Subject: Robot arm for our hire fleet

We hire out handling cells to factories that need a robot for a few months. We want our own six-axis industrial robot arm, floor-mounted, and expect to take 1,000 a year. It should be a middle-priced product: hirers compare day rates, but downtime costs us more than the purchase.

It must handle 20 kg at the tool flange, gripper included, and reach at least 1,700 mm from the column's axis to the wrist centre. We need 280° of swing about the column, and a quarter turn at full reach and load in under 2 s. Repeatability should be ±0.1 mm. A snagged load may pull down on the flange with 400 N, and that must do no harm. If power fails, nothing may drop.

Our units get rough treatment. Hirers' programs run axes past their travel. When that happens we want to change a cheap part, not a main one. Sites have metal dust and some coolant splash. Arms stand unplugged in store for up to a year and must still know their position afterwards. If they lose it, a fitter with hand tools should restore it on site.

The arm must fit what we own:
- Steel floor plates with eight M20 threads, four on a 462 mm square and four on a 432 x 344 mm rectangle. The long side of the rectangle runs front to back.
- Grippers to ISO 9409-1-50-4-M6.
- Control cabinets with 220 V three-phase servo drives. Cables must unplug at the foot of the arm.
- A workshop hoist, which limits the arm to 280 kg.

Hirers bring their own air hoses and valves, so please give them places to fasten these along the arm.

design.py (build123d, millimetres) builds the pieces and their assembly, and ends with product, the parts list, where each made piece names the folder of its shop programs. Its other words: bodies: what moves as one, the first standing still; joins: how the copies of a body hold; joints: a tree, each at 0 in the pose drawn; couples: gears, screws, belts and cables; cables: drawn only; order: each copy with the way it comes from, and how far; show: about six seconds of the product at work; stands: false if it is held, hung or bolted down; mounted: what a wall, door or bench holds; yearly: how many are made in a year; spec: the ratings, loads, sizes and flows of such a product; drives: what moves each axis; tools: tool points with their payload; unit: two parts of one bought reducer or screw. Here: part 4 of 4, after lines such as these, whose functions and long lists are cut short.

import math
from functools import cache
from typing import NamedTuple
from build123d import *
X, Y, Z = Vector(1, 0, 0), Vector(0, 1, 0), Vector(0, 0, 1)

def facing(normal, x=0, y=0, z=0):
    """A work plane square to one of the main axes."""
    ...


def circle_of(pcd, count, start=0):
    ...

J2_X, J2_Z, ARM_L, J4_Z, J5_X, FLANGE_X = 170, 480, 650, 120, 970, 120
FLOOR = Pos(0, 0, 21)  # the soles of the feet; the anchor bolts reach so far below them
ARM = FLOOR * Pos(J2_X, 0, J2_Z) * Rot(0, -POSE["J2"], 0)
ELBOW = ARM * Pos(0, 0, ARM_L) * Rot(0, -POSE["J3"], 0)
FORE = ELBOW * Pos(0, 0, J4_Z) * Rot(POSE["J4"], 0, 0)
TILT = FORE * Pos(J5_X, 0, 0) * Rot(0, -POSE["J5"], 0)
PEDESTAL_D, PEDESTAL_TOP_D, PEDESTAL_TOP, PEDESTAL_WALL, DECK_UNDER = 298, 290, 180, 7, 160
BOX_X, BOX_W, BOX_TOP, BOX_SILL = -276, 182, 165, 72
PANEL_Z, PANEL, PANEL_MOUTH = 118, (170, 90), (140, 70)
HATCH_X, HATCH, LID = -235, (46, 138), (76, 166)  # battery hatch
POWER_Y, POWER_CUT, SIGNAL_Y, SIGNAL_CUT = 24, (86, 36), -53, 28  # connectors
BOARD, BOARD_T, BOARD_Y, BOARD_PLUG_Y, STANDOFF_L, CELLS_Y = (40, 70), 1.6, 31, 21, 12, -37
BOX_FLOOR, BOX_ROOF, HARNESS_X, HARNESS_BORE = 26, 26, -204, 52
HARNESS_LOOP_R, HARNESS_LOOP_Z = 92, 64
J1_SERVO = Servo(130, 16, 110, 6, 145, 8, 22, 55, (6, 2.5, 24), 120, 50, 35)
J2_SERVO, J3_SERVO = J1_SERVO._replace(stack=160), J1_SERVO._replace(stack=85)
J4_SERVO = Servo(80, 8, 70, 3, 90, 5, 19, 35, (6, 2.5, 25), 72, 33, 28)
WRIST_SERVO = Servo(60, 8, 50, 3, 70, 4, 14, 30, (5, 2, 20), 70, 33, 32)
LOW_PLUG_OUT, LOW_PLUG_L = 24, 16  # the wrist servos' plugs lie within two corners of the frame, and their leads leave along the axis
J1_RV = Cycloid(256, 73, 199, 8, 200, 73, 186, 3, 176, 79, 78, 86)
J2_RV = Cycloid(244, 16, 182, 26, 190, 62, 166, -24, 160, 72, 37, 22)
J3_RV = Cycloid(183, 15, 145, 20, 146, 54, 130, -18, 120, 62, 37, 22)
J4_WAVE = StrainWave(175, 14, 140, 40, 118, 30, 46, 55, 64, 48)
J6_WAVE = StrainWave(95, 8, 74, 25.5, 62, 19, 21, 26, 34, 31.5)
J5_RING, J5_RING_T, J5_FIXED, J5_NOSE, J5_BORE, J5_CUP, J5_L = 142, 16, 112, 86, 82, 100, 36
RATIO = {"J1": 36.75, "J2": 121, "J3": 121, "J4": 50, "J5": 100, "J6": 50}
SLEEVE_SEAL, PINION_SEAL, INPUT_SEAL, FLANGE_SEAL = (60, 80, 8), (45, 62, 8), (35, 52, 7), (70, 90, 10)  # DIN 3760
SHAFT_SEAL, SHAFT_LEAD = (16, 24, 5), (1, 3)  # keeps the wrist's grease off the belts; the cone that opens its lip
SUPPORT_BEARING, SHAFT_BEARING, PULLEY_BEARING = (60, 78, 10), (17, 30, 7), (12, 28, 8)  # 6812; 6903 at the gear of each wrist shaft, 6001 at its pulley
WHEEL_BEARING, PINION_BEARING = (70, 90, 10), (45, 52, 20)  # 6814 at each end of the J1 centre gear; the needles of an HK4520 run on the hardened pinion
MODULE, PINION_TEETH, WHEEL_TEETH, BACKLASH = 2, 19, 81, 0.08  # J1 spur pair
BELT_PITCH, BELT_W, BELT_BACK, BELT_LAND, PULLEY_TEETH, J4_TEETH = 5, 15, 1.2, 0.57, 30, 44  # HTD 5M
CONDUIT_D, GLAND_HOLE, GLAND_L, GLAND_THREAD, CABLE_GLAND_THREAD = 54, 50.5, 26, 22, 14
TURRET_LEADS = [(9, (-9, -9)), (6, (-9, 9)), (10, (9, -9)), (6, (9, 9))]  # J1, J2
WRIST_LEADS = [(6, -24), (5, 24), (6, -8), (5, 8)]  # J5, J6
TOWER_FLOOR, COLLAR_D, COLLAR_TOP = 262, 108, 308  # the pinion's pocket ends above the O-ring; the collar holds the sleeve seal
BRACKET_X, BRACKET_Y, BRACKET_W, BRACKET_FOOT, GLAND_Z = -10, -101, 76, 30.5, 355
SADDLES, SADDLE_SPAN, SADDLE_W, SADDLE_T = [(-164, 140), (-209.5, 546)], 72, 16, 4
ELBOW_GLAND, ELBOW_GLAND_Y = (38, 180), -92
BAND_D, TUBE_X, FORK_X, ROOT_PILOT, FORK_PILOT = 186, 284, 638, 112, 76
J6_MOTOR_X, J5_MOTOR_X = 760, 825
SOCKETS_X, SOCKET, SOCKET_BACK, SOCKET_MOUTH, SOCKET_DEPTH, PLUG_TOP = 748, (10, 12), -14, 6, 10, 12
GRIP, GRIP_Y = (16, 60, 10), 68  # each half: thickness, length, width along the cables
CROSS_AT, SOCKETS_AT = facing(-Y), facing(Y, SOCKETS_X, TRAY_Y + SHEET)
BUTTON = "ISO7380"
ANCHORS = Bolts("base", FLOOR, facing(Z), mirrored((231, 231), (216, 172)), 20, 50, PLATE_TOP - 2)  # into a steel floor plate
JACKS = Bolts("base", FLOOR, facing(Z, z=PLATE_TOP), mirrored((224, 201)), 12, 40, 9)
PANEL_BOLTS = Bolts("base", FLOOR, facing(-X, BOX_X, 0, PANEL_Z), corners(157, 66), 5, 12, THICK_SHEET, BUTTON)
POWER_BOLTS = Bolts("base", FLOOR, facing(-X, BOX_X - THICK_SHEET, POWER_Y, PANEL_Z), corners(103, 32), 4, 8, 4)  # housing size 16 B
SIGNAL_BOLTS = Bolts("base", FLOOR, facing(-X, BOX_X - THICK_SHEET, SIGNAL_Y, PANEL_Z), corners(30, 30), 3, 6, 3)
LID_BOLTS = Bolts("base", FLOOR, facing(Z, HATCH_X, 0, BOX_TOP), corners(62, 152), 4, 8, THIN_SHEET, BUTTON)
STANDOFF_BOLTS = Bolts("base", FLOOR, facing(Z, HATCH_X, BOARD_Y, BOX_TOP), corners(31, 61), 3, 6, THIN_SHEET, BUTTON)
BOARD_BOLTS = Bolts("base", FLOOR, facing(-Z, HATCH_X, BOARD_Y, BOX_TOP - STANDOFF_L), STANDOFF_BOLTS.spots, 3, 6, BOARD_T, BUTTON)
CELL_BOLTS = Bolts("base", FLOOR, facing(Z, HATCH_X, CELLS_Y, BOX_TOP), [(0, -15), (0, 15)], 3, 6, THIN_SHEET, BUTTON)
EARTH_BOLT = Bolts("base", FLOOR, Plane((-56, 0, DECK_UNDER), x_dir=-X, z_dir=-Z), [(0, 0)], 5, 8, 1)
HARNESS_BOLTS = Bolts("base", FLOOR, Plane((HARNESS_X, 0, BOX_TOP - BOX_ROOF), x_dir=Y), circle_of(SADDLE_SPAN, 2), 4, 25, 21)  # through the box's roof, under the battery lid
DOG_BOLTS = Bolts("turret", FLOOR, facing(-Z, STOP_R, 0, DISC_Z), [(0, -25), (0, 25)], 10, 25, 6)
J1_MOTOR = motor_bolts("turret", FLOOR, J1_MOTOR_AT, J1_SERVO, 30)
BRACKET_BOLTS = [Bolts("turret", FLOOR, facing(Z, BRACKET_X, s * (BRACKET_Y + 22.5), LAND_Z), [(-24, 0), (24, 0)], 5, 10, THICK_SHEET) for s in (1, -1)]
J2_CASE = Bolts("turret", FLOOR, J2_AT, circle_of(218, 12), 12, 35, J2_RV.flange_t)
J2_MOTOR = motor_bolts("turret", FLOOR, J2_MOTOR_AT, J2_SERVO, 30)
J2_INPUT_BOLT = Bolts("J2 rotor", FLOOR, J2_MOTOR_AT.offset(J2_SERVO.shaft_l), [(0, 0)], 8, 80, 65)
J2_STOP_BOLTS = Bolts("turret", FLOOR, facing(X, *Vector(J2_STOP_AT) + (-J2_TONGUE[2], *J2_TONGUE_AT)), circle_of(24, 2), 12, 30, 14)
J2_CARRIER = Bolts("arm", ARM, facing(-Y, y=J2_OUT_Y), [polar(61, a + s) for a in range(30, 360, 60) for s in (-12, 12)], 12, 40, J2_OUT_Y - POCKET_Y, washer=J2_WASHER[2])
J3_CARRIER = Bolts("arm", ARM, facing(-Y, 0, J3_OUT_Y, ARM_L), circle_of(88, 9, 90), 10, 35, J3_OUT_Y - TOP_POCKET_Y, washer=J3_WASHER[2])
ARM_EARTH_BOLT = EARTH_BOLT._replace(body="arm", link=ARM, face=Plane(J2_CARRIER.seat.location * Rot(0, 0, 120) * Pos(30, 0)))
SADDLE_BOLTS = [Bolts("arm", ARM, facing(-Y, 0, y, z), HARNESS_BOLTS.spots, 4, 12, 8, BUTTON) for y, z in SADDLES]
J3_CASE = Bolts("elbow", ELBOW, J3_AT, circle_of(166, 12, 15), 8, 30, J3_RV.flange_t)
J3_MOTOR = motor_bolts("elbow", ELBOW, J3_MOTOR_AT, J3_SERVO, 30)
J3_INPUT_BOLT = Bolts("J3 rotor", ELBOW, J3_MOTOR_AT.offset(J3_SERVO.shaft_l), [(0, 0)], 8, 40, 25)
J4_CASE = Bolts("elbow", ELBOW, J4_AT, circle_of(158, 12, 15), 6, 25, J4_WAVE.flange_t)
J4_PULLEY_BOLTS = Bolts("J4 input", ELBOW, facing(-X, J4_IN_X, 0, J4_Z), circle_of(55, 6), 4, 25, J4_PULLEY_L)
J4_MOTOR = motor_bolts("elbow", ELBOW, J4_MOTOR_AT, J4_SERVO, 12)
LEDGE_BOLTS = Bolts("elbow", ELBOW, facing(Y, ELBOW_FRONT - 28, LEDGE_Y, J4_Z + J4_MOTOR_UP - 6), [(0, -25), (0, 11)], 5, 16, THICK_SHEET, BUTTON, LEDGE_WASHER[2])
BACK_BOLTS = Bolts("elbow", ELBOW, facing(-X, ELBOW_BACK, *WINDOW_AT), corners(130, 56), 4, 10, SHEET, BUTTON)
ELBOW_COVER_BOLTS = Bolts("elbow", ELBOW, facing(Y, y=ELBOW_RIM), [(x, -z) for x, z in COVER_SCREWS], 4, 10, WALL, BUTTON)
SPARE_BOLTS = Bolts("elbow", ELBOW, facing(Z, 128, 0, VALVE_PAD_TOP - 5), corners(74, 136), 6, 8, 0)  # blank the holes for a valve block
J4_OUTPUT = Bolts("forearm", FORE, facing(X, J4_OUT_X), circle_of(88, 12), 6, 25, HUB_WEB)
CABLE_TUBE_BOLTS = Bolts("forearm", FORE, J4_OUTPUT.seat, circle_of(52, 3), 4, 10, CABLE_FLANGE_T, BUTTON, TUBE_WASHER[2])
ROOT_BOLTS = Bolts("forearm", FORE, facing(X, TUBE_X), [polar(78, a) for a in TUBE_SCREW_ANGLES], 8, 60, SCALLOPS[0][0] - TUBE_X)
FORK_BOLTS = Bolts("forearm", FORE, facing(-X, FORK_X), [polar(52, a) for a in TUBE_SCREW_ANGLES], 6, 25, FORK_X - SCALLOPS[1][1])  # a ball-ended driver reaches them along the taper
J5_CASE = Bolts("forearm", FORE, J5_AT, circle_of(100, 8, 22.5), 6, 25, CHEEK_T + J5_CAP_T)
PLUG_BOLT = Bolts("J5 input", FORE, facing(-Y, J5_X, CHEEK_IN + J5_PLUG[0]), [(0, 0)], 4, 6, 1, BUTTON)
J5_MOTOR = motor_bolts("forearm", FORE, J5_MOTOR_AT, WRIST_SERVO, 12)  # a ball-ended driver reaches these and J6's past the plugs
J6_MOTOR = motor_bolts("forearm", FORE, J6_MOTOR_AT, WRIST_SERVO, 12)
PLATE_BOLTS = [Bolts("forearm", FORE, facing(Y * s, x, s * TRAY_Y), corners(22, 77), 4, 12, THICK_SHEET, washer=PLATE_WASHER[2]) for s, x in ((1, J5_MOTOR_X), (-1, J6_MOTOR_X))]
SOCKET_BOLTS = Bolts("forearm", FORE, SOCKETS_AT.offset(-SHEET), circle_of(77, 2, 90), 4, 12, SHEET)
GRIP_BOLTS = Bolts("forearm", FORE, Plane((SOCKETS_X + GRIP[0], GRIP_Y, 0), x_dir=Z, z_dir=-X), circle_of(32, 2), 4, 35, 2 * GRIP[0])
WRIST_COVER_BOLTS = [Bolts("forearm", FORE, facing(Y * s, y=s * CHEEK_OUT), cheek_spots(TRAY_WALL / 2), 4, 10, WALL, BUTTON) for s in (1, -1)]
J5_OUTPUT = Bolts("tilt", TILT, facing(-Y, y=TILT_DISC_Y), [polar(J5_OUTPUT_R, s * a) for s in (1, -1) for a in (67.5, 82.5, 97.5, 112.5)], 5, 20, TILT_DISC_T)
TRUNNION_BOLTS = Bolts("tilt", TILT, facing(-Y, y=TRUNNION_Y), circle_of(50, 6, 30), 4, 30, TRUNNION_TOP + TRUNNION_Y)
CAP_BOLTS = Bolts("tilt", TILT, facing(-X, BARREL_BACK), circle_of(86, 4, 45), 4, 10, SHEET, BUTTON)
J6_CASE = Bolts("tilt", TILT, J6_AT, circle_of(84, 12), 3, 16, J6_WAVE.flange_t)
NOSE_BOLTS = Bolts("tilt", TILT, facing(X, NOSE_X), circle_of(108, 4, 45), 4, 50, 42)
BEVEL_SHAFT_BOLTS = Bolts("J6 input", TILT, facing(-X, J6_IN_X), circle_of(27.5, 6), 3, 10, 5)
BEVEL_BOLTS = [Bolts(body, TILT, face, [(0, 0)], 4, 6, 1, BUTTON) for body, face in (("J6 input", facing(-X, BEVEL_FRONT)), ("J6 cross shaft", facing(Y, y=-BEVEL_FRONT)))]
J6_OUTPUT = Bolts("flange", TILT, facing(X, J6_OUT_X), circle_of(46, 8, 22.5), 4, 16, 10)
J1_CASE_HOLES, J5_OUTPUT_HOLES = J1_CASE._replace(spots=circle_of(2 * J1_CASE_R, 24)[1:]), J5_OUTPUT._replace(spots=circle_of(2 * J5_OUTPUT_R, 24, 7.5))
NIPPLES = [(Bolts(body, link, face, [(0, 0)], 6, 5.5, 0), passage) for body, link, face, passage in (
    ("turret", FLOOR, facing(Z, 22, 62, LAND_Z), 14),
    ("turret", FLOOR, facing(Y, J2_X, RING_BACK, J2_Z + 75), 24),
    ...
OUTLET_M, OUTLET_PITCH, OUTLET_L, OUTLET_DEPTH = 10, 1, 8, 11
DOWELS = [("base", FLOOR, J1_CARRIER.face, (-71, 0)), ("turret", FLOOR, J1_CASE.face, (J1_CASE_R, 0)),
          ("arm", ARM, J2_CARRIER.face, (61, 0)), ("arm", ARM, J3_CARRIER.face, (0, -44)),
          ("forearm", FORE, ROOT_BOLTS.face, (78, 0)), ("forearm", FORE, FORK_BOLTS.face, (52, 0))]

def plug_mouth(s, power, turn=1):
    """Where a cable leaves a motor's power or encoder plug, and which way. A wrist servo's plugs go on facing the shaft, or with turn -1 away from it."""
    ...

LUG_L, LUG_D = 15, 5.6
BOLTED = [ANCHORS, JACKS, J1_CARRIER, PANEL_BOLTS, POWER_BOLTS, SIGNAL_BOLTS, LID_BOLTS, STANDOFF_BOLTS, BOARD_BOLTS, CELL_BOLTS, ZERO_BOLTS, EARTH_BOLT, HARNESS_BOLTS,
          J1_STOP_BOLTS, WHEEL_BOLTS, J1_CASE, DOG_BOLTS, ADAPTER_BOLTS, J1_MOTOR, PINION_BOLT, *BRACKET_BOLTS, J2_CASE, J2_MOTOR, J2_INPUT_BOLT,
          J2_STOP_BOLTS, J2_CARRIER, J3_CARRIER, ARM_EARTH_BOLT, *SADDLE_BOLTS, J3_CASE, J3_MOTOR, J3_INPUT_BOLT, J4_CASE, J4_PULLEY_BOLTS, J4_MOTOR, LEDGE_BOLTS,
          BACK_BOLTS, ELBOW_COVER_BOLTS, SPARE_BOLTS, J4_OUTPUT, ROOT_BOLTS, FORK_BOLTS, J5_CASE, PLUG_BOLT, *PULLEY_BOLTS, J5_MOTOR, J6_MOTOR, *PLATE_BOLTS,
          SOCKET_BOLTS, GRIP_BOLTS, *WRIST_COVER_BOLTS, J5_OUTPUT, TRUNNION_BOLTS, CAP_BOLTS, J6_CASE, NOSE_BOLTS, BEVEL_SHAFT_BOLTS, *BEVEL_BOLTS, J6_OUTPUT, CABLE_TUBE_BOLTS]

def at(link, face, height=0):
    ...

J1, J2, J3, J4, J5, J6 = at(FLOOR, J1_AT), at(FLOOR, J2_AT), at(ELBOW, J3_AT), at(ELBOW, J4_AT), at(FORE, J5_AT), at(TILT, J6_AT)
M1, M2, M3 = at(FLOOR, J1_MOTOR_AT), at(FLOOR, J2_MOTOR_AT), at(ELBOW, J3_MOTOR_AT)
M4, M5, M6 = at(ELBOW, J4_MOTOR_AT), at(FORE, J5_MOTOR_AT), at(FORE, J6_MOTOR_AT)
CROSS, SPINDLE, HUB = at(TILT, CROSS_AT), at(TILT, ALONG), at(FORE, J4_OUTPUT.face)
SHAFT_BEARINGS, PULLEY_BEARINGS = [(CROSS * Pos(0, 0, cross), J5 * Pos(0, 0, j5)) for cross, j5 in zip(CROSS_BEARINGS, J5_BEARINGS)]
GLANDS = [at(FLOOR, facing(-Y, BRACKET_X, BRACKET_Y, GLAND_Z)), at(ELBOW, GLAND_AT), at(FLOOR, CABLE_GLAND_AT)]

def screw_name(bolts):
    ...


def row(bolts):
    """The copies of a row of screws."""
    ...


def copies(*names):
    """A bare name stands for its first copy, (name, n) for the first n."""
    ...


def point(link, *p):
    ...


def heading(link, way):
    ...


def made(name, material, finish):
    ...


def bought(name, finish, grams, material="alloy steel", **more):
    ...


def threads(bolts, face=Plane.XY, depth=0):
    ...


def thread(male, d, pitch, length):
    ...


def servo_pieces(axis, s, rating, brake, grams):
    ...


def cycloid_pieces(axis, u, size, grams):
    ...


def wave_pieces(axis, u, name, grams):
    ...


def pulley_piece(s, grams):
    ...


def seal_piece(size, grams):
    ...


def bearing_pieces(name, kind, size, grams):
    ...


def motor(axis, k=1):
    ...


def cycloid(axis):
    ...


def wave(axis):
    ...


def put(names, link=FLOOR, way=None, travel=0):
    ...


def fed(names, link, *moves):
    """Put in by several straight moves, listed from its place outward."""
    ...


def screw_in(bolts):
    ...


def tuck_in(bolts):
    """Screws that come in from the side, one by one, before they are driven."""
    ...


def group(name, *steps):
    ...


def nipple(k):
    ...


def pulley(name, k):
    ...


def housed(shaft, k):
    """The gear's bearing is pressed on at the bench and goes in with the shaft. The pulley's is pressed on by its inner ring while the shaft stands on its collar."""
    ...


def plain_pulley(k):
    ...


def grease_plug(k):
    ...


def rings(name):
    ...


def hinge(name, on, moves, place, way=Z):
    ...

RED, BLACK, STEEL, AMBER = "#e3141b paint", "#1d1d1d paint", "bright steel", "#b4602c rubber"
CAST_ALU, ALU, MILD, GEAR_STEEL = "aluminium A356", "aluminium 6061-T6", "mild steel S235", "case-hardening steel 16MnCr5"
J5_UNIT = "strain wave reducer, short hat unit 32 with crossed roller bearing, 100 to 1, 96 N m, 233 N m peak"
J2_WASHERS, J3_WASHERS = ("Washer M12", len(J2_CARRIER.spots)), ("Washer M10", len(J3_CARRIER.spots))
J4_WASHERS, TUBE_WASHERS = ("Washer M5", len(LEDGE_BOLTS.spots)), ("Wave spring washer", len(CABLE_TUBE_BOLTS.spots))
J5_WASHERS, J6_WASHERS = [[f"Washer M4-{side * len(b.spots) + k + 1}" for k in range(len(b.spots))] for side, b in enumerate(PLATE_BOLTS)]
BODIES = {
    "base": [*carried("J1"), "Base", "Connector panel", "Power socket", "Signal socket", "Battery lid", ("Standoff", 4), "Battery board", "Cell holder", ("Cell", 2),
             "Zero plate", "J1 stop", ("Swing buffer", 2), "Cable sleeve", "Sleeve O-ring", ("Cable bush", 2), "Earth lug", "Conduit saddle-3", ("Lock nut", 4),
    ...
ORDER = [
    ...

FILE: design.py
    put("Conduit bracket-2", FLOOR, Z, 400), screw_in(BRACKET_BOLTS[1]), put("Cable gland", FLOOR, Y, 80), put("Gland nut-3", FLOOR, -Y, 22),
    put("@J1 drive", FLOOR, Z, 440), screw_in(J1_MOTOR),
    group("J2 reducer", put(cycloid("J2")), put("Dowel-3", ARM, -Y, 30), put("J2 O-ring", FLOOR, Y, 80)),
    put("@J2 reducer", FLOOR, -Y, 240), screw_in(J2_CASE), put(motor("J2"), FLOOR, Y, 120), screw_in(J2_MOTOR), screw_in(J2_INPUT_BOLT),
    group("arm", put("Lower arm"), put([("Hub O-ring", 2), ("Buffer", 2), ("Lug buffer", 2)], ARM, Y, 140)), put("@arm", ARM, -Y, 260),
    put(J2_WASHERS, ARM, -Y, 110), screw_in(J2_CARRIER), nipple(3), put("Earth lug-2", ARM, -Y, 110), screw_in(ARM_EARTH_BOLT),
    put("J2 stop", FLOOR, X, 40), screw_in(J2_STOP_BOLTS), put("Shoulder buffer", FLOOR, X, 40),
    group("elbow", put("Elbow housing"), put("Input seal-2", ELBOW, Y, 150), nipple(6),
          put("Conduit gland-2", ELBOW, -Y, 70), put("Gland nut-2", ELBOW, Y, 190),
          group("J3 reducer", put(cycloid("J3")), put("Dowel-4", ARM, -Y, 30), put("J3 O-ring", ELBOW, Y, 60)),
          put("@J3 reducer", ELBOW, -Y, 110), screw_in(J3_CASE), put(motor("J3"), ELBOW, Y, 190), screw_in(J3_MOTOR), screw_in(J3_INPUT_BOLT),
          group("J4 reducer", put(wave("J4")), put("J4 pulley", ELBOW, -X, 30), screw_in(J4_PULLEY_BOLTS)),
          put("@J4 reducer", ELBOW, X, 100), screw_in(J4_CASE),
          group("J4 drive", put(motor("J4")), put("J4 bracket", ELBOW, X, 50), screw_in(J4_MOTOR), *pulley("J4 motor pulley", 1)),
          put("@J4 drive", ELBOW, Y, 150), {**put("J4 belt"), "in_place": "wound"}, put(J4_WASHERS, ELBOW, Y, 30), screw_in(LEDGE_BOLTS), screw_in(SPARE_BOLTS)),
    put("@elbow", ARM, Y, 260), put(J3_WASHERS, ARM, -Y, 90), screw_in(J3_CARRIER), nipple(4),
    put("J4 hub", FORE, X, 60), screw_in(J4_OUTPUT), put(["Cable tube", "Dowel-5"], FORE, X, 170), put(TUBE_WASHERS, FORE, X, 40), screw_in(CABLE_TUBE_BOLTS),
    put("Forearm tube", FORE, X, 40), screw_in(ROOT_BOLTS),
    group("wrist", put("Wrist fork"), put("Dowel-6", FORE, -X, 30),
          group("hand", put("Tilt housing"), put(["J5 reducer housing", "J5 flexspline"], TILT, Y, 50), screw_in(J5_OUTPUT),
                group("J6 reducer", put(wave("J6")), put("Bevel shaft", TILT, -X, 20), screw_in(BEVEL_SHAFT_BOLTS), put("Hub key-1", SPINDLE, X, 50),
                      put("Bevel gear-1", TILT, -X, 30), put("Washer-1", TILT, -X, 10), screw_in(BEVEL_BOLTS[0])),
                put("@J6 reducer", TILT, X, 90), screw_in(J6_CASE), put("Tool flange", TILT, X, 20), screw_in(J6_OUTPUT),
                group("nose", put("Nose"), put("Flange seal", TILT, -X, 60)), put("@nose", TILT, X, 70), screw_in(NOSE_BOLTS),
                put("Tilt cap", TILT, -X, 20), screw_in(CAP_BOLTS), nipple(5), grease_plug(2)),
          fed("@hand", FORE, Y * -4, X * 200),
          group("J5 input", put("J5 bearing cap"), *housed("J5 shaft", 2),
                put(["Hub key-3", "Pulley key-2"], J5, X, 60), put("J5 wave generator", J5, -Z, 30), put("Washer-3", J5, -Z, 10), screw_in(PLUG_BOLT)),
          put("@J5 input", J5, Z, 80), screw_in(J5_CASE),
          group("trunnion", put("Trunnion"), put(rings("Support bearing"), CROSS, -Z, 70), put("Support spacer", CROSS, -Z, 60),
                *housed("Cross shaft", 1), put(["Hub key-2", "Pulley key-1"], CROSS, X, 50),
                put("Bevel gear-2", CROSS, -Z, 30), put("Washer-2", CROSS, -Z, 10), screw_in(BEVEL_BOLTS[1])),
          put("@trunnion", CROSS, Z, 120), screw_in(TRUNNION_BOLTS), *plain_pulley(1), *plain_pulley(2),
          group("J5 drive", put(motor("Wrist", 1)), put("Motor plate-1", FORE, Y, 50), *tuck_in(J5_MOTOR), *pulley("Pulley-1", 2), {**put("J5 belt"), "in_place": "wound"}),
          put("@J5 drive", FORE, Y, 180), put(J5_WASHERS, FORE, Y, 40), screw_in(PLATE_BOLTS[0]),
          group("J6 drive", put(motor("Wrist", 2)), put("Motor plate-2", FORE, -Y, 50), *tuck_in(J6_MOTOR), *pulley("Pulley-2", 3), {**put("J6 belt"), "in_place": "wound"}),
          put("@J6 drive", FORE, -Y, 180), put(J6_WASHERS, FORE, -Y, 40), screw_in(PLATE_BOLTS[1])),
    put("@wrist", FORE, X, 40), *tuck_in(FORK_BOLTS),
    fed("Conduit saddle-1", ARM, Vector(0, 8, -50), Y * -130), screw_in(SADDLE_BOLTS[0]), fed("Conduit saddle-2", ARM, Z * 44, Y * -100), screw_in(SADDLE_BOLTS[1]),
    group("sockets", put("Socket bracket"), put(("Wrist socket", 4), FORE, -Y, 50), put("Cable grip-1", FORE, -X, 40), put("Cable grip-2", FORE, -X, 40), screw_in(GRIP_BOLTS)),
    put("@sockets", FORE, Y, 80), screw_in(SOCKET_BOLTS), put(("Wrist plug", 4), FORE, Y, 40),
    put("Conduit saddle-3", FLOOR, -X, 100), screw_in(HARNESS_BOLTS),
    group("panel", put("Connector panel"), put(["Power socket", "Signal socket"], FLOOR, -X, 30), screw_in(POWER_BOLTS), screw_in(SIGNAL_BOLTS)),
    put("@panel", FLOOR, -X, 40), screw_in(PANEL_BOLTS),
    group("battery", put("Battery lid"), put([("Standoff", 4), "Cell holder"], FLOOR, -Z, 20), screw_in(STANDOFF_BOLTS), screw_in(CELL_BOLTS),
          put(["Battery board", ("Cell", 2)], FLOOR, -Z, 30), screw_in(BOARD_BOLTS)),
    put("@battery", FLOOR, Z, 80), screw_in(LID_BOLTS),
    put("Back cover", ELBOW, -X, 100), screw_in(BACK_BOLTS),
    put("Elbow cover", ELBOW, Y, 80), screw_in(ELBOW_COVER_BOLTS),
    put("Wrist cover-1", FORE, Y, 40), screw_in(WRIST_COVER_BOLTS[0]), put("Wrist cover-2", FORE, -Y, 40), screw_in(WRIST_COVER_BOLTS[1]),
    *tuck_in(ANCHORS), put(("Lock nut", 4), FLOOR, Z, 40), screw_in(JACKS),
]


def run(body, link, *stations):
    """Stations of a cable, (point, direction) each, in a link's frame."""
    return [[body, point(link, *p), heading(link, way)] for p, way in stations]


def plugged(body, place, servo, power, turn=1):
    mouth, way = plug_mouth(servo, power, turn)
    return run(body, place, (mouth, -way))


def cable(d, *runs, finish="black rubber"):
    return {"d": d, "finish": finish, "through": [station for r in runs for station in r]}


HARNESS_Z = BOX_TOP - BOX_ROOF - CONDUIT_D / 2


def riser(y0, z0, x, y):
    """From a socket on the panel, through the harness saddle, down and round a slack loop that winds and unwinds as J1 turns, and up through the sleeve."""
    r, z = HARNESS_LOOP_R, HARNESS_LOOP_Z
    loop = [((HARNESS_X - SADDLE_W / 2, 0, HARNESS_Z), X), ((HARNESS_X + 20, 0, HARNESS_Z), X), ((0, -r, z), X), ((r, 0, z), Y), ((r, r / 2, z), Y), ((r / 2, r, z), -X), ((0, r / 2, z), -Y)]
    lane = [(Vector(p) + Z * y + Z.cross(way) * x, way) for p, way in loop]
    return run("base", FLOOR, ((BOX_X + 10, y0, z0), X), *lane, ((x, y, z + r / 2), Z)) + run("turret", FLOOR, ((x, y, COLLAR_TOP + 3), Z))


def turret_lead(k, pole, lane, bends, *plug):
    """A cable of J1 or J2: the gland on the turret holds it, and it lies still from there to its motor."""
    d, spot = TURRET_LEADS[k]
    return cable(d, riser(*pole, *lane), run("turret", GLANDS[2], ((*spot, -GLAND_L), Z), ((*spot, GLAND_L), Z)), run("turret", FLOOR, *bends), plugged("turret", *plug))


POWER_POLES = [(POWER_Y + 13 * k - 33, PANEL_Z - 6) for k in range(6)]  # where each motor's cables leave the sockets
SIGNAL_POLES = [(SIGNAL_Y + y, PANEL_Z + z) for y, z in circle_of(16, 6)]
LANES = [(0, 0), *circle_of(17, 8)]  # the cables' places in the conduit


def beside(lane, *stations):
    """The conduit's stations, shifted to one lane of its section."""
    return [(Plane(p, x_dir=Vector(way).cross(Vector(-1, 1, -1)), z_dir=way).from_local_coords(lane), way) for p, way in stations]


def shoulder_loop(lane):
    """From the turret's gland to the arm's lower saddle, swung wide enough to pass the J1 stop."""
    (y, z), r = SADDLES[0], CONDUIT_D / 2
    loop = [((BRACKET_X, BRACKET_Y - 3, GLAND_Z), -Y), ((BRACKET_X, BRACKET_Y - GLAND_L, GLAND_Z), -Y), ((33, -215, 290), (3, -3, -9)), ((127, -239, 215), X),
            ((219, -213, 279), (4, 3, 9)), ((212, -160, 425), (-3, 2, 9))]
    return run("turret", FLOOR, *beside(lane, *loop)) + run("arm", ARM, *beside(lane, ((0, y + r, z - 50), Z), ((0, y + r, z + SADDLE_W / 2), Z)))


def elbow_loop(lane):
    """Up the inside of the lower arm, and on to the elbow's gland."""
    (y, z), r, (x, up) = SADDLES[1], CONDUIT_D / 2, ELBOW_GLAND
    inside = [((0, -151, 215), (0, -1, 5)), ((0, -167, 340), (0, -1, 9)), ((0, y + r, z - 10), Z), ((0, y + r, z + 26), Z)]
    loop = [((6, -228, 85), (1, 0, 9)), ((30, -170, 180), (2, 9, 2)), ((x, ELBOW_GLAND_Y - GLAND_L, up), Y), ((x, ELBOW_GLAND_Y - 3, up), Y)]
    return run("arm", ARM, *beside(lane, *inside)) + run("elbow", ELBOW, *beside(lane, *loop))


def conduit():
    """One length from gland to gland, held by both saddles."""
    return shoulder_loop(LANES[0]) + elbow_loop(LANES[0])


def up_to_arm(pole, lane):
    mouth = beside(lane, ((BRACKET_X, BRACKET_Y + GLAND_THREAD, GLAND_Z), -Y))
    return riser(*pole, lane[0], lane[1] - 8) + run("turret", FLOOR, *mouth) + shoulder_loop(lane)


def up_to_elbow(axis, power):
    pole, lane = (POWER_POLES[axis - 1], LANES[2 * axis - 6]) if power else (SIGNAL_POLES[axis - 1], LANES[2 * axis - 5])
    mouth = beside(lane, ((ELBOW_GLAND[0], ELBOW_GLAND_Y + GLAND_THREAD, ELBOW_GLAND[1]), Y))
    return up_to_arm(pole, lane) + elbow_loop(lane) + run("elbow", ELBOW, *mouth)


def through_j4(y, z):
    """Across the elbow, under the J4 motor, through the bore of J4 and down the forearm."""
    return (run("elbow", ELBOW, ((74, y - 26, z + 146), (6, 5, -6)), ((128, y, J4_Z + z), X))
            + run("forearm", FORE, ((TUBE_X + 30, y, z), X), ((FORK_X, y, z), X)))

def wrist_leads(axis, power, lane):
    """The harness up to its socket behind the grip, and the motor's short lead from the plug on that socket."""
    (d, z), y = WRIST_LEADS[2 * (axis - 5) + (not power)], SOCKETS_AT.origin.Y
    down, top = J6_MOTOR_X + LOW_PLUG_OUT, y + PLUG_TOP
    r = (down - SOCKETS_X) / 2
    gripped = run("forearm", FORE, ((SOCKETS_X - 26, 34, 0.9 * z), (5, 3, 0)), ((SOCKETS_X, GRIP_Y - GRIP[2] / 2, z), Y), ((SOCKETS_X, y + SOCKET_BACK, z), Y))
    bow = run("forearm", FORE, ((SOCKETS_X, top, z), Y), ((SOCKETS_X + r, top + r, z), X), ((down, top, z), -Y), ((down, 85, z), -Y))
    to_j5 = run("forearm", FORE, ((J5_MOTOR_X - LOW_PLUG_OUT, 35, z), -Y)) + plugged("forearm", M5, WRIST_SERVO, power)
    to_j6 = run("forearm", FORE, ((down, 42, math.copysign(LOW_PLUG_OUT, z)), -Y)) + plugged("forearm", M6, WRIST_SERVO, power, -1)
    return [cable(d, up_to_elbow(axis, power), through_j4(*lane), gripped), cable(d, bow, to_j5 if axis == 5 else to_j6)]


def battery_leads(dx, finish):
    """One pole, from each cell to the board and from the board to the signal socket."""
    x = HATCH_X + dx
    return [cable(1.5, run("base", FLOOR, ((x, -10, 151), -Z), ((x, 0, 135), Y), ((x, 10, 151), Z)), finish=finish),
            cable(1.5, run("base", FLOOR, ((x - 12, -10, 151), -Z), ((x - 6, 5, 130), (2, 5, 0)), ((x, 21, 151), Z)), finish=finish),
            cable(1.5, run("base", FLOOR, ((x, 52, 151), -Z), ((x + 8, 30, 133), -Y), ((x + 8, -20, 130), -Y), ((BOX_X + 10, SIGNAL_Y - dx, PANEL_Z), -X)), finish=finish)]


EARTH = "yellow rubber"

product = {
    "name": "Six-axis industrial robot arm, 20 kg",
    "yearly": 1000,
    "pieces": {
        **made("Base", "ductile iron", BLACK), **made("Turret", "ductile iron", RED), **made("Lower arm", CAST_ALU, RED),
        **made("Elbow housing", CAST_ALU, RED), **made("Forearm tube", CAST_ALU, RED), **made("Wrist fork", CAST_ALU, RED), **made("Tilt housing", CAST_ALU, RED),
        **made("Wrist cover", "ABS", "#38383a plastic"), **made("Elbow cover", "ABS", "#1d1d1d plastic"),
        **made("J1 wheel", GEAR_STEEL, STEEL), **made("J1 pinion", GEAR_STEEL, STEEL), **made("J4 pulley", ALU, "aluminium"),
        **made("Cable sleeve", "steel C45", STEEL), **made("J4 hub", ALU, BLACK), **made("Cable tube", "acetal (POM)", "white plastic"),
        **made("Trunnion", "steel C45", STEEL), **made("Cross shaft", "steel C45", STEEL), **made("Bevel shaft", "steel C45", STEEL),
        **made("J5 shaft", "steel C45", STEEL), **made("J5 bearing cap", ALU, "aluminium"),
        **made("Nose", ALU, BLACK), **made("Tool flange", "steel C45", "blackened steel"), **made("Motor adapter", ALU, "aluminium"),
        **made("Stop dog", "steel C45", BLACK), **made("J1 stop", "steel C45", BLACK), **made("J2 stop", "steel C45", BLACK),
        **made("Connector panel", MILD, BLACK), **made("Battery lid", MILD, "zinc steel"), **made("Zero plate", "stainless steel 304", "stainless steel"),
        **made("Back cover", MILD, BLACK), **made("Tilt cap", MILD, RED), **made("Motor plate", MILD, "zinc steel"),
        **made("Conduit bracket", MILD, RED), **made("J4 bracket", MILD, "zinc steel"),
        **made("Buffer", "TPU", AMBER), **made("Shoulder buffer", "TPU", AMBER), **made("Cable grip", "acetal (POM)", "white plastic"),
        **made("Battery board", "FR4", "green plastic"), **made("Swing buffer", "TPU", AMBER), **made("Lug buffer", "TPU", AMBER), **made("Socket bracket", MILD, "zinc steel"),
        **made("Support spacer", MILD, "zinc steel"),
        **servo_pieces("J1", J1_SERVO, "2 kW 6.4 N m", 14, 9000), **servo_pieces("J2", J2_SERVO, "3 kW 11.5 N m", 16, 12000),
        **servo_pieces("J3", J3_SERVO, "1.5 kW 7.2 N m", 14, 7000), **servo_pieces("J4", J4_SERVO, "750 W 2.39 N m", 2.5, 2800),
        **servo_pieces("Wrist", WRIST_SERVO, "400 W 1.27 N m", 1.3, 1600),
        **cycloid_pieces("J1", J1_RV, "100C, hollow, 980 N m", (9500, 4200, 500, 1500, 170, 1300, 55, 80)),
        **cycloid_pieces("J2", J2_RV, "110E, 1078 N m", (5600, 4400, 480, 2500, 350, 390)),
        **cycloid_pieces("J3", J3_RV, "60N, 600 N m", (2750, 2450, 380, 1000, 215, 295)),
        **wave_pieces("J4", J4_WAVE, "hollow strain wave reducer with crossed roller bearing, size 40, 50 to 1, 137 N m", (3500, 2000, 1250)),
        **wave_pieces("J6", J6_WAVE, "hollow strain wave reducer with crossed roller bearing, size 20, 50 to 1, 25 N m", (650, 360, 290)),
        "J5 reducer housing": bought(J5_UNIT, STEEL, 780, threads=threads(J5_CASE)),
        "J5 flexspline": bought(J5_UNIT, STEEL, 1100, threads=threads(J5_OUTPUT_HOLES, facing(-Z, z=-J5_RING_T))),
        "J5 wave generator": bought(J5_UNIT, STEEL, 280),
        "Pulley": pulley_piece(WRIST_SERVO, 95), "J4 motor pulley": pulley_piece(J4_SERVO, 90),
        "Plain pulley": bought("timing pulley HTD 5M without flanges, 30 teeth, 15 mm belt, bore 12, keyway", "aluminium", 90, "aluminium 6061"),
        "Pulley washer": bought("extra large washer ISO 7094 M5", "zinc steel", 3.6),
        **{f"Washer M{m}": {"bought": f"ISO7089 M{m}", "finish": "zinc steel"} for m in (12, 10, 5, 4)},  # hardened, 300 HV
        "Wave spring washer": {"bought": "DIN137 M4", "finish": "zinc steel"}, "Set screw": {"bought": "ISO4026 M5x6"}, "Lock nut": {"bought": "ISO4035 M12", "finish": "zinc steel"},
        **{f"{axis} belt": bought(f"timing belt round-tooth 5 mm, 15 wide, endless, {length} long, {length // BELT_PITCH} teeth", "black rubber", length / 20, "rubber", flexible=True)
           for axis, length in (("J4", 320), ("J5", 440), ("J6", 570))},
        "Bevel gear": bought("stock mitre gear, module 1.5, 24 teeth, bore 10 with keyway, hardened", STEEL, 90),
        "Hub key": bought("round-ended key 3 x 3 x 8 to DIN 6885", STEEL, 0.5), "Pulley key": bought("round-ended key 4 x 4 x 14 to DIN 6885", STEEL, 1.7),
        "Washer": bought("large washer ISO 7093 M4", "zinc steel", 0.8), "Spacer ring": bought("shim ring DIN 988 12 x 18 x 2", STEEL, 2.2),
        **bearing_pieces("Shaft bearing", "sealed ball bearing 6903-2RS C3", SHAFT_BEARING, (7, 11)),
        **bearing_pieces("Pulley bearing", "sealed ball bearing 6001-2RS C3", PULLEY_BEARING, (8, 14)),
        **bearing_pieces("Support bearing", "sealed ball bearing 6812-2RS", SUPPORT_BEARING, (43, 60)),
        **bearing_pieces("Wheel bearing", "ball bearing 6814", WHEEL_BEARING, (55, 80)), "Pinion bearing": bought("sealed drawn cup needle bearing HK4520-2RS, 45 x 52 x 20", STEEL, 54),
        "Shaft seal": seal_piece(SHAFT_SEAL, 3), "Drain O-ring": {"bought": "ORING 8x3"},
        "Grease plug": bought("hexagon socket screw plug DIN 906 M10 x 1", "zinc steel", 4, threads=thread(True, OUTLET_M, OUTLET_PITCH, OUTLET_L)),
        "Sleeve seal": seal_piece(SLEEVE_SEAL, 38), "Pinion seal": seal_piece(PINION_SEAL, 25), "Input seal": seal_piece(INPUT_SEAL, 18), "Flange seal": seal_piece(FLANGE_SEAL, 55),
        "J2 O-ring": {"bought": "ORING 177x3"}, "J3 O-ring": {"bought": "ORING 140x3"}, "J1 O-ring": {"bought": "ORING 200x3"},
        "Sleeve O-ring": {"bought": "ORING 88x3"}, "Hub O-ring": {"bought": "ORING 62x3"}, "Dowel": {"bought": "ISO2338 6x16"},
        "Grease nipple": bought("short cone grease nipple M6", "zinc steel", 3, threads=thread(True, 6, 1, 5.5)),
        "Conduit gland": bought("conduit gland M50 for corrugated conduit 54, with strain relief for the cables", "black plastic", 60, "PA6", threads=thread(True, 50, 1.5, GLAND_THREAD)),
        "Cable bush": bought("ribbed push-in rubber grommet for a 52 bore", "black rubber", 6, "rubber NBR"),
        "Earth lug": bought("bare crimp ring terminal DIN 46234 5-6, for the earth wire", "tin", 1.5, "copper"),
        "Gland nut": bought("gland locknut M50 x 1.5", "black plastic", 8, "PA6", threads=thread(False, 50, 1.5, 7)),
        "Conduit saddle": bought("ribbed conduit saddle 54 with tapped ears", "zinc steel", 40, threads=threads(SADDLE_BOLTS[0], depth=SADDLE_T)),
        "Cable gland": bought("split cable gland M50 with four slit grommets that grip cables of 10, 9, 6 and 6", "black plastic", 70, "PA6", threads=thread(True, 50, 1.5, CABLE_GLAND_THREAD)),
        "Wrist socket": bought("snap-in panel socket, 6 poles, 250 V 9 A, with coding pins", "white plastic", 3, "PA6"),
        "Wrist plug": bought("latching cable plug, 6 poles, 250 V 9 A, with coding pins", "white plastic", 2, "PA6"),
        "Power socket": bought("modular heavy-duty panel connector, size 16 B, 250 V, 9 poles of 40 A, 24 of 10 A and earth", "grey paint", 300, "aluminium"),
        "Signal socket": bought("keyed round flange connector, size 28, 26 poles, 5 A", "zinc steel", 60, "zinc"),
        "Standoff": bought("brass spacer M3 x 12, tapped through", "brass", 2, "brass", threads=thread(False, 3, 0.5, STANDOFF_L)),
        "Cell holder": bought("battery holder 2 x AA, snap-in, with two M3 brass inserts and a plug lead for each cell", "black plastic", 12, "ABS", threads=threads(CELL_BOLTS)),
        "Cell": bought("primary cell ER14505, 3.6 V 2.4 Ah", "purple plastic", 18, "steel"),
        **{screw_name(b): {"bought": b.size, "finish": "blackened steel" if b.norm == BUTTON or b.size in (ROOT_BOLTS.size, FORK_BOLTS.size, NOSE_BOLTS.size, J6_OUTPUT.size, J2_STOP_BOLTS.size, DOG_BOLTS.size) else "zinc steel"} for b in BOLTED},
    },
    "bodies": {body: [*copies(*names), *(c for b in BOLTED if b.body == body for c in row(b)),
                      *(f"Dowel-{k + 1}" for k, dowel in enumerate(DOWELS) if dowel[0] == body),
                      *(f"Grease nipple-{k + 1}" for k, (seat, _) in enumerate(NIPPLES) if seat.body == body)] for body, names in BODIES.items()},
    "joins": [*([*copies(a, b), "press"] for a, b in (
        ("Sleeve seal", "Turret"), ("Pinion seal", "Motor adapter"), ("Input seal-1", "Turret"), ("Input seal-2", "Elbow housing"), ("Flange seal", "Nose"),
        *zip(copies(("Dowel", len(DOWELS))), ("J1 carrier", "J1 reducer case", "J2 carrier", "J3 carrier", "J4 hub", "Wrist fork")),
        ("Cable bush-1", "Base"), ("Cable bush-2", "Cable sleeve"),
        ("Shaft seal-1", "Trunnion"), ("Shaft seal-2", "J5 bearing cap"),
        ("Support bearing inner", "Trunnion"), ("Wheel bearing inner", "J1 input gear"), ("Pinion bearing", "Turret"),
        *((f"{end} bearing inner-{k}", shaft) for end in ("Shaft", "Pulley") for k, shaft in ((1, "Cross shaft"), (2, "J5 shaft"))))),
        *([*copies(a, b), "glue"] for a, b in (("Swing buffer-1", "J1 stop"), ("Swing buffer-2", "J1 stop"), ("Buffer-1", "Lower arm"), ("Buffer-2", "Lower arm"),
                                              ("Shoulder buffer", "J2 stop"), ("Lug buffer-1", "Lower arm"), ("Lug buffer-2", "Lower arm"))),
        *([f"Wrist socket-{k}", other, "snap"] for k in range(1, 5) for other in ("Socket bracket-1", f"Wrist plug-{k}")),
        ["Cell-1", "Cell holder-1", "snap"], ["Cell-2", "Cell holder-1", "snap"]],
    # The ranges are the controller's. On J1 to J3 a buffer stands 1 to 2 degrees past each end, and is renewed after a crash; the wrist has software limits only.
    "joints": [
        hinge("J1", "base", "turret", J1, -Z), hinge("J2", "turret", "arm", ARM, -Y), hinge("J3", "arm", "elbow", ELBOW, -Y),
        hinge("J4", "elbow", "forearm", J4), hinge("J5", "forearm", "tilt", TILT, -Y), hinge("J6", "tilt", "flange", J6),
        hinge("J1 wheel", "turret", "J1 wheel", J1, -Z), hinge("J1 rotor", "turret", "J1 rotor", M1, -Z),
        hinge("J2 rotor", "turret", "J2 rotor", M2), hinge("J3 rotor", "elbow", "J3 rotor", M3),
        hinge("J4 input", "elbow", "J4 input", J4), hinge("J4 rotor", "elbow", "J4 rotor", M4),
        hinge("J5 input", "forearm", "J5 input", J5), hinge("J5 rotor", "forearm", "J5 rotor", M5),
        hinge("J6 input", "tilt", "J6 input", J6), hinge("J6 cross shaft", "tilt", "J6 cross shaft", SHAFT_BEARINGS[0]), hinge("J6 rotor", "forearm", "J6 rotor", M6)],
    "couples": [
        {"follows": "J1 wheel", "drive": "J1", "ratio": -RATIO["J1"], "between": copies("J1 input gear", "J1 carrier"), "unit": True},
        {"follows": "J1 rotor", "drive": "J1 wheel", "ratio": -WHEEL_TEETH / PINION_TEETH, "between": copies("J1 pinion", "J1 wheel")},
        {"follows": "J2 rotor", "drive": "J2", "ratio": RATIO["J2"], "between": copies("J2 input gear", "J2 carrier"), "unit": True},
        {"follows": "J3 rotor", "drive": "J3", "ratio": -RATIO["J3"], "between": copies("J3 input gear", "J3 carrier"), "unit": True},
        *({"follows": f"{axis} input", "drive": axis, "ratio": sense * RATIO[axis], "between": copies(f"{axis} wave generator", f"{axis} flexspline"), "unit": True}
          for axis, sense in (("J4", -1), ("J5", 1), ("J6", -1))),
        {"follows": "J4 rotor", "drive": "J4 input", "between": copies("J4 motor pulley", "J4 pulley"), "belt": "J4 belt-1"},
        {"follows": "J5 rotor", "drive": "J5 input", "between": copies("Pulley-1", "Plain pulley-1"), "belt": "J5 belt-1"},
        {"follows": "J6 cross shaft", "drive": "J6 input", "ratio": -1, "between": copies("Bevel gear-2", "Bevel gear-1")},
        {"follows": "J6 rotor", "drive": "J6 cross shaft", "between": copies("Pulley-2", "Plain pulley-2"), "belt": "J6 belt-1"}],
    # Each rating is at most the lesser of the reducer's and of motor x ratio x efficiency (0.7 to 0.8). The reducers' bearings set the ramps:
    # stretched out with 20 kg the controller takes 0.7 s to full speed. With J2 and J3 starting together J1 then asks about 580 N m, J2 1820 and J3 875,
    # and the bearings of J1 and J4 are tilted by 2200 and 620 N m, of the 2450 and 850 that they allow.
    # The sealed J4 unit takes 1.4 to 2 N m of its motor's 3.5 to turn, which leaves 75 N m or more. At full speed the small motors run at 3100 to 4000 of their 5000 rpm.
    "drives": [
        {"joint": "J1", "by": ["J1 stator-1", "J1 rotor-1"], "rated": 750, "peak": 2200, "speed": 110, "brake": True},
        {"joint": "J2", "by": ["J2 stator-1", "J2 rotor-1"], "rated": 1078, "peak": 2695, "speed": 140, "brake": True},
        {"joint": "J3", "by": ["J3 stator-1", "J3 rotor-1"], "rated": 600, "peak": 1500, "speed": 134, "brake": True},
        {"joint": "J4", "by": ["J4 stator-1", "J4 rotor-1"], "rated": 65, "peak": 190, "speed": 273, "brake": True},
        {"joint": "J5", "by": ["Wrist stator-1", "Wrist rotor-1"], "rated": 70, "peak": 210, "speed": 240, "brake": True},
        {"joint": "J6", "by": ["Wrist stator-2", "Wrist rotor-2"], "rated": 25, "peak": 56, "speed": 375, "brake": True, "with": "J5"}],
    "tools": [{"on": "Tool flange-1", "at": point(TILT, FLANGE_X, 0, 0), "payload_kg": 20}],
    # Rails, from the cabinet (5.87 kVA) unless said; its stop relay cuts the drives and the brake rail:
    #   220 V three-phase, one servo drive an axis, by the power socket: J1 10 A, J2 13 A, J3 8 A, J4 4.4 A, J5 and J6 2.8 A each; for 1 s three times that, J4 twice
    #   24 V, 3.5 A, one brake relay an axis, by the power socket: two cores in each motor's power cable, beside its earth core
    #   5 V, 0.6 A and serial data, from each drive's encoder input, by the signal socket: each motor's signal cable
    #   3.6 V, 0.3 mA, from the cells through a diode each and a 100 mA fuse on the battery board to the signal socket: two cores in each signal cable keep the turn counts
    #   earth, from the power socket to a screw of its own in the base and another in the lower arm, and by each motor's earth core to turret, elbow and forearm
    # The cables of J1 to J4 run unbroken from the panel to their motors' plugs; those of J5 and J6 end at the wrist's sockets, each coded for its own plug.
    # J1 to J3 take the nine 40 A poles and cores of 2.5 mm2; the wrist's phases and the brakes take 21 of the 10 A poles.
    "cables": [
        cable(CONDUIT_D, conduit()),  # corrugated, drawn smooth
        cable(CONDUIT_D, run("base", FLOOR, *(((HARNESS_X + s * SADDLE_W / 2, 0, HARNESS_Z), X) for s in (-1, 1)))),  # the rubber wrap that the saddle squeezes
        cable(4, run("base", FLOOR, ((BOX_X + 10, 60, 128), X), ((-150, 44, 128), (3, -1, 0)), ((EARTH_BOLT.face.origin.X - LUG_L, 0, DECK_UNDER - LUG_D / 2), (3, 0, 1))), finish=EARTH),
        turret_lead(0, POWER_POLES[0], (-15, 5), [((-19, 158, 395), Z), ((-19, 127, 426), -Y)], M1, J1_SERVO, True),
        turret_lead(1, SIGNAL_POLES[0], (-10, 16), [((-32, 160, 379), Z), ((-32, 127, 412), -Y), ((-14, -22, 500), Z)], M1, J1_SERVO, False),
        turret_lead(2, POWER_POLES[1], (12, 7), [((36, 176, 434), (3, 1, 6))], M2, J2_SERVO, True),
        turret_lead(3, SIGNAL_POLES[1], (2, 17), [((46, 190, 396), (3, 2, 4))], M2, J2_SERVO, False),
        cable(4, up_to_arm((POWER_Y + 24, PANEL_Z - 14), LANES[-1]), run("arm", ARM, ((-27, -138, 170), -X), ((-46, -138, 148), -Z)),
              run("arm", at(ARM, ARM_EARTH_BOLT.face), ((LUG_L, 0, LUG_D / 2), -X)), finish=EARTH),  # leaves the conduit by a punched hole behind the saddle
        cable(9, up_to_elbow(3, True), run("elbow", ELBOW, ((54, -30, 138), (3, 2, -9)), ((92, -8, 70), -Z), ((90, -4, 20), (0, 1, -6))), plugged("elbow", M3, J3_SERVO, True)),
        cable(6, up_to_elbow(3, False), run("elbow", ELBOW, ((42, -26, 136), (3, 3, -9)), ((78, 22, 80), (2, 3, -6))), plugged("elbow", M3, J3_SERVO, False)),
        cable(6, up_to_elbow(4, True), plugged("elbow", M4, J4_SERVO, True)),
        cable(5, up_to_elbow(4, False), plugged("elbow", M4, J4_SERVO, False)),
        *wrist_leads(5, True, (-5, -5)), *wrist_leads(5, False, (-5, 5)), *wrist_leads(6, True, (5, -5)), *wrist_leads(6, False, (5, 5)),
        *battery_leads(-1.25, "red rubber"), *battery_leads(1.25, "black rubber")],
    "order": ORDER,
    "show": [{"move": {"J1": -50, "J2": -50, "J3": 5, "J4": -4, "J5": -63}, "seconds": 1.3},
             {"move": {"J1": -50, "J2": -15, "J3": 5, "J4": -4, "J5": -98, "J6": 90}, "seconds": 0.9},
             {"move": {"J1": 60, "J2": -20, "J3": 25, "J4": 90, "J5": -50, "J6": -90}, "seconds": 1.6},
             {"move": {"J1": 60, "J2": -55, "J3": 15, "J4": -4, "J5": -68, "J6": -280}, "seconds": 1.1},
             {"move": {"J1": 0, "J2": 0, "J3": 0, "J4": 0, "J5": 0, "J6": 0}, "seconds": 1.4}],
    "stands": False,
    "mounted": ["Base-1", *row(ANCHORS)],
    "spec": {"volts": 220, "grams": 230000, "mates": [["Tool flange-1", "PCD 50"]],
             "loads": [{"on": "Tool flange-1", "newtons": 400, "way": [0, 0, -1], "at": point(TILT, FLANGE_X, 0, 0)}]},
}
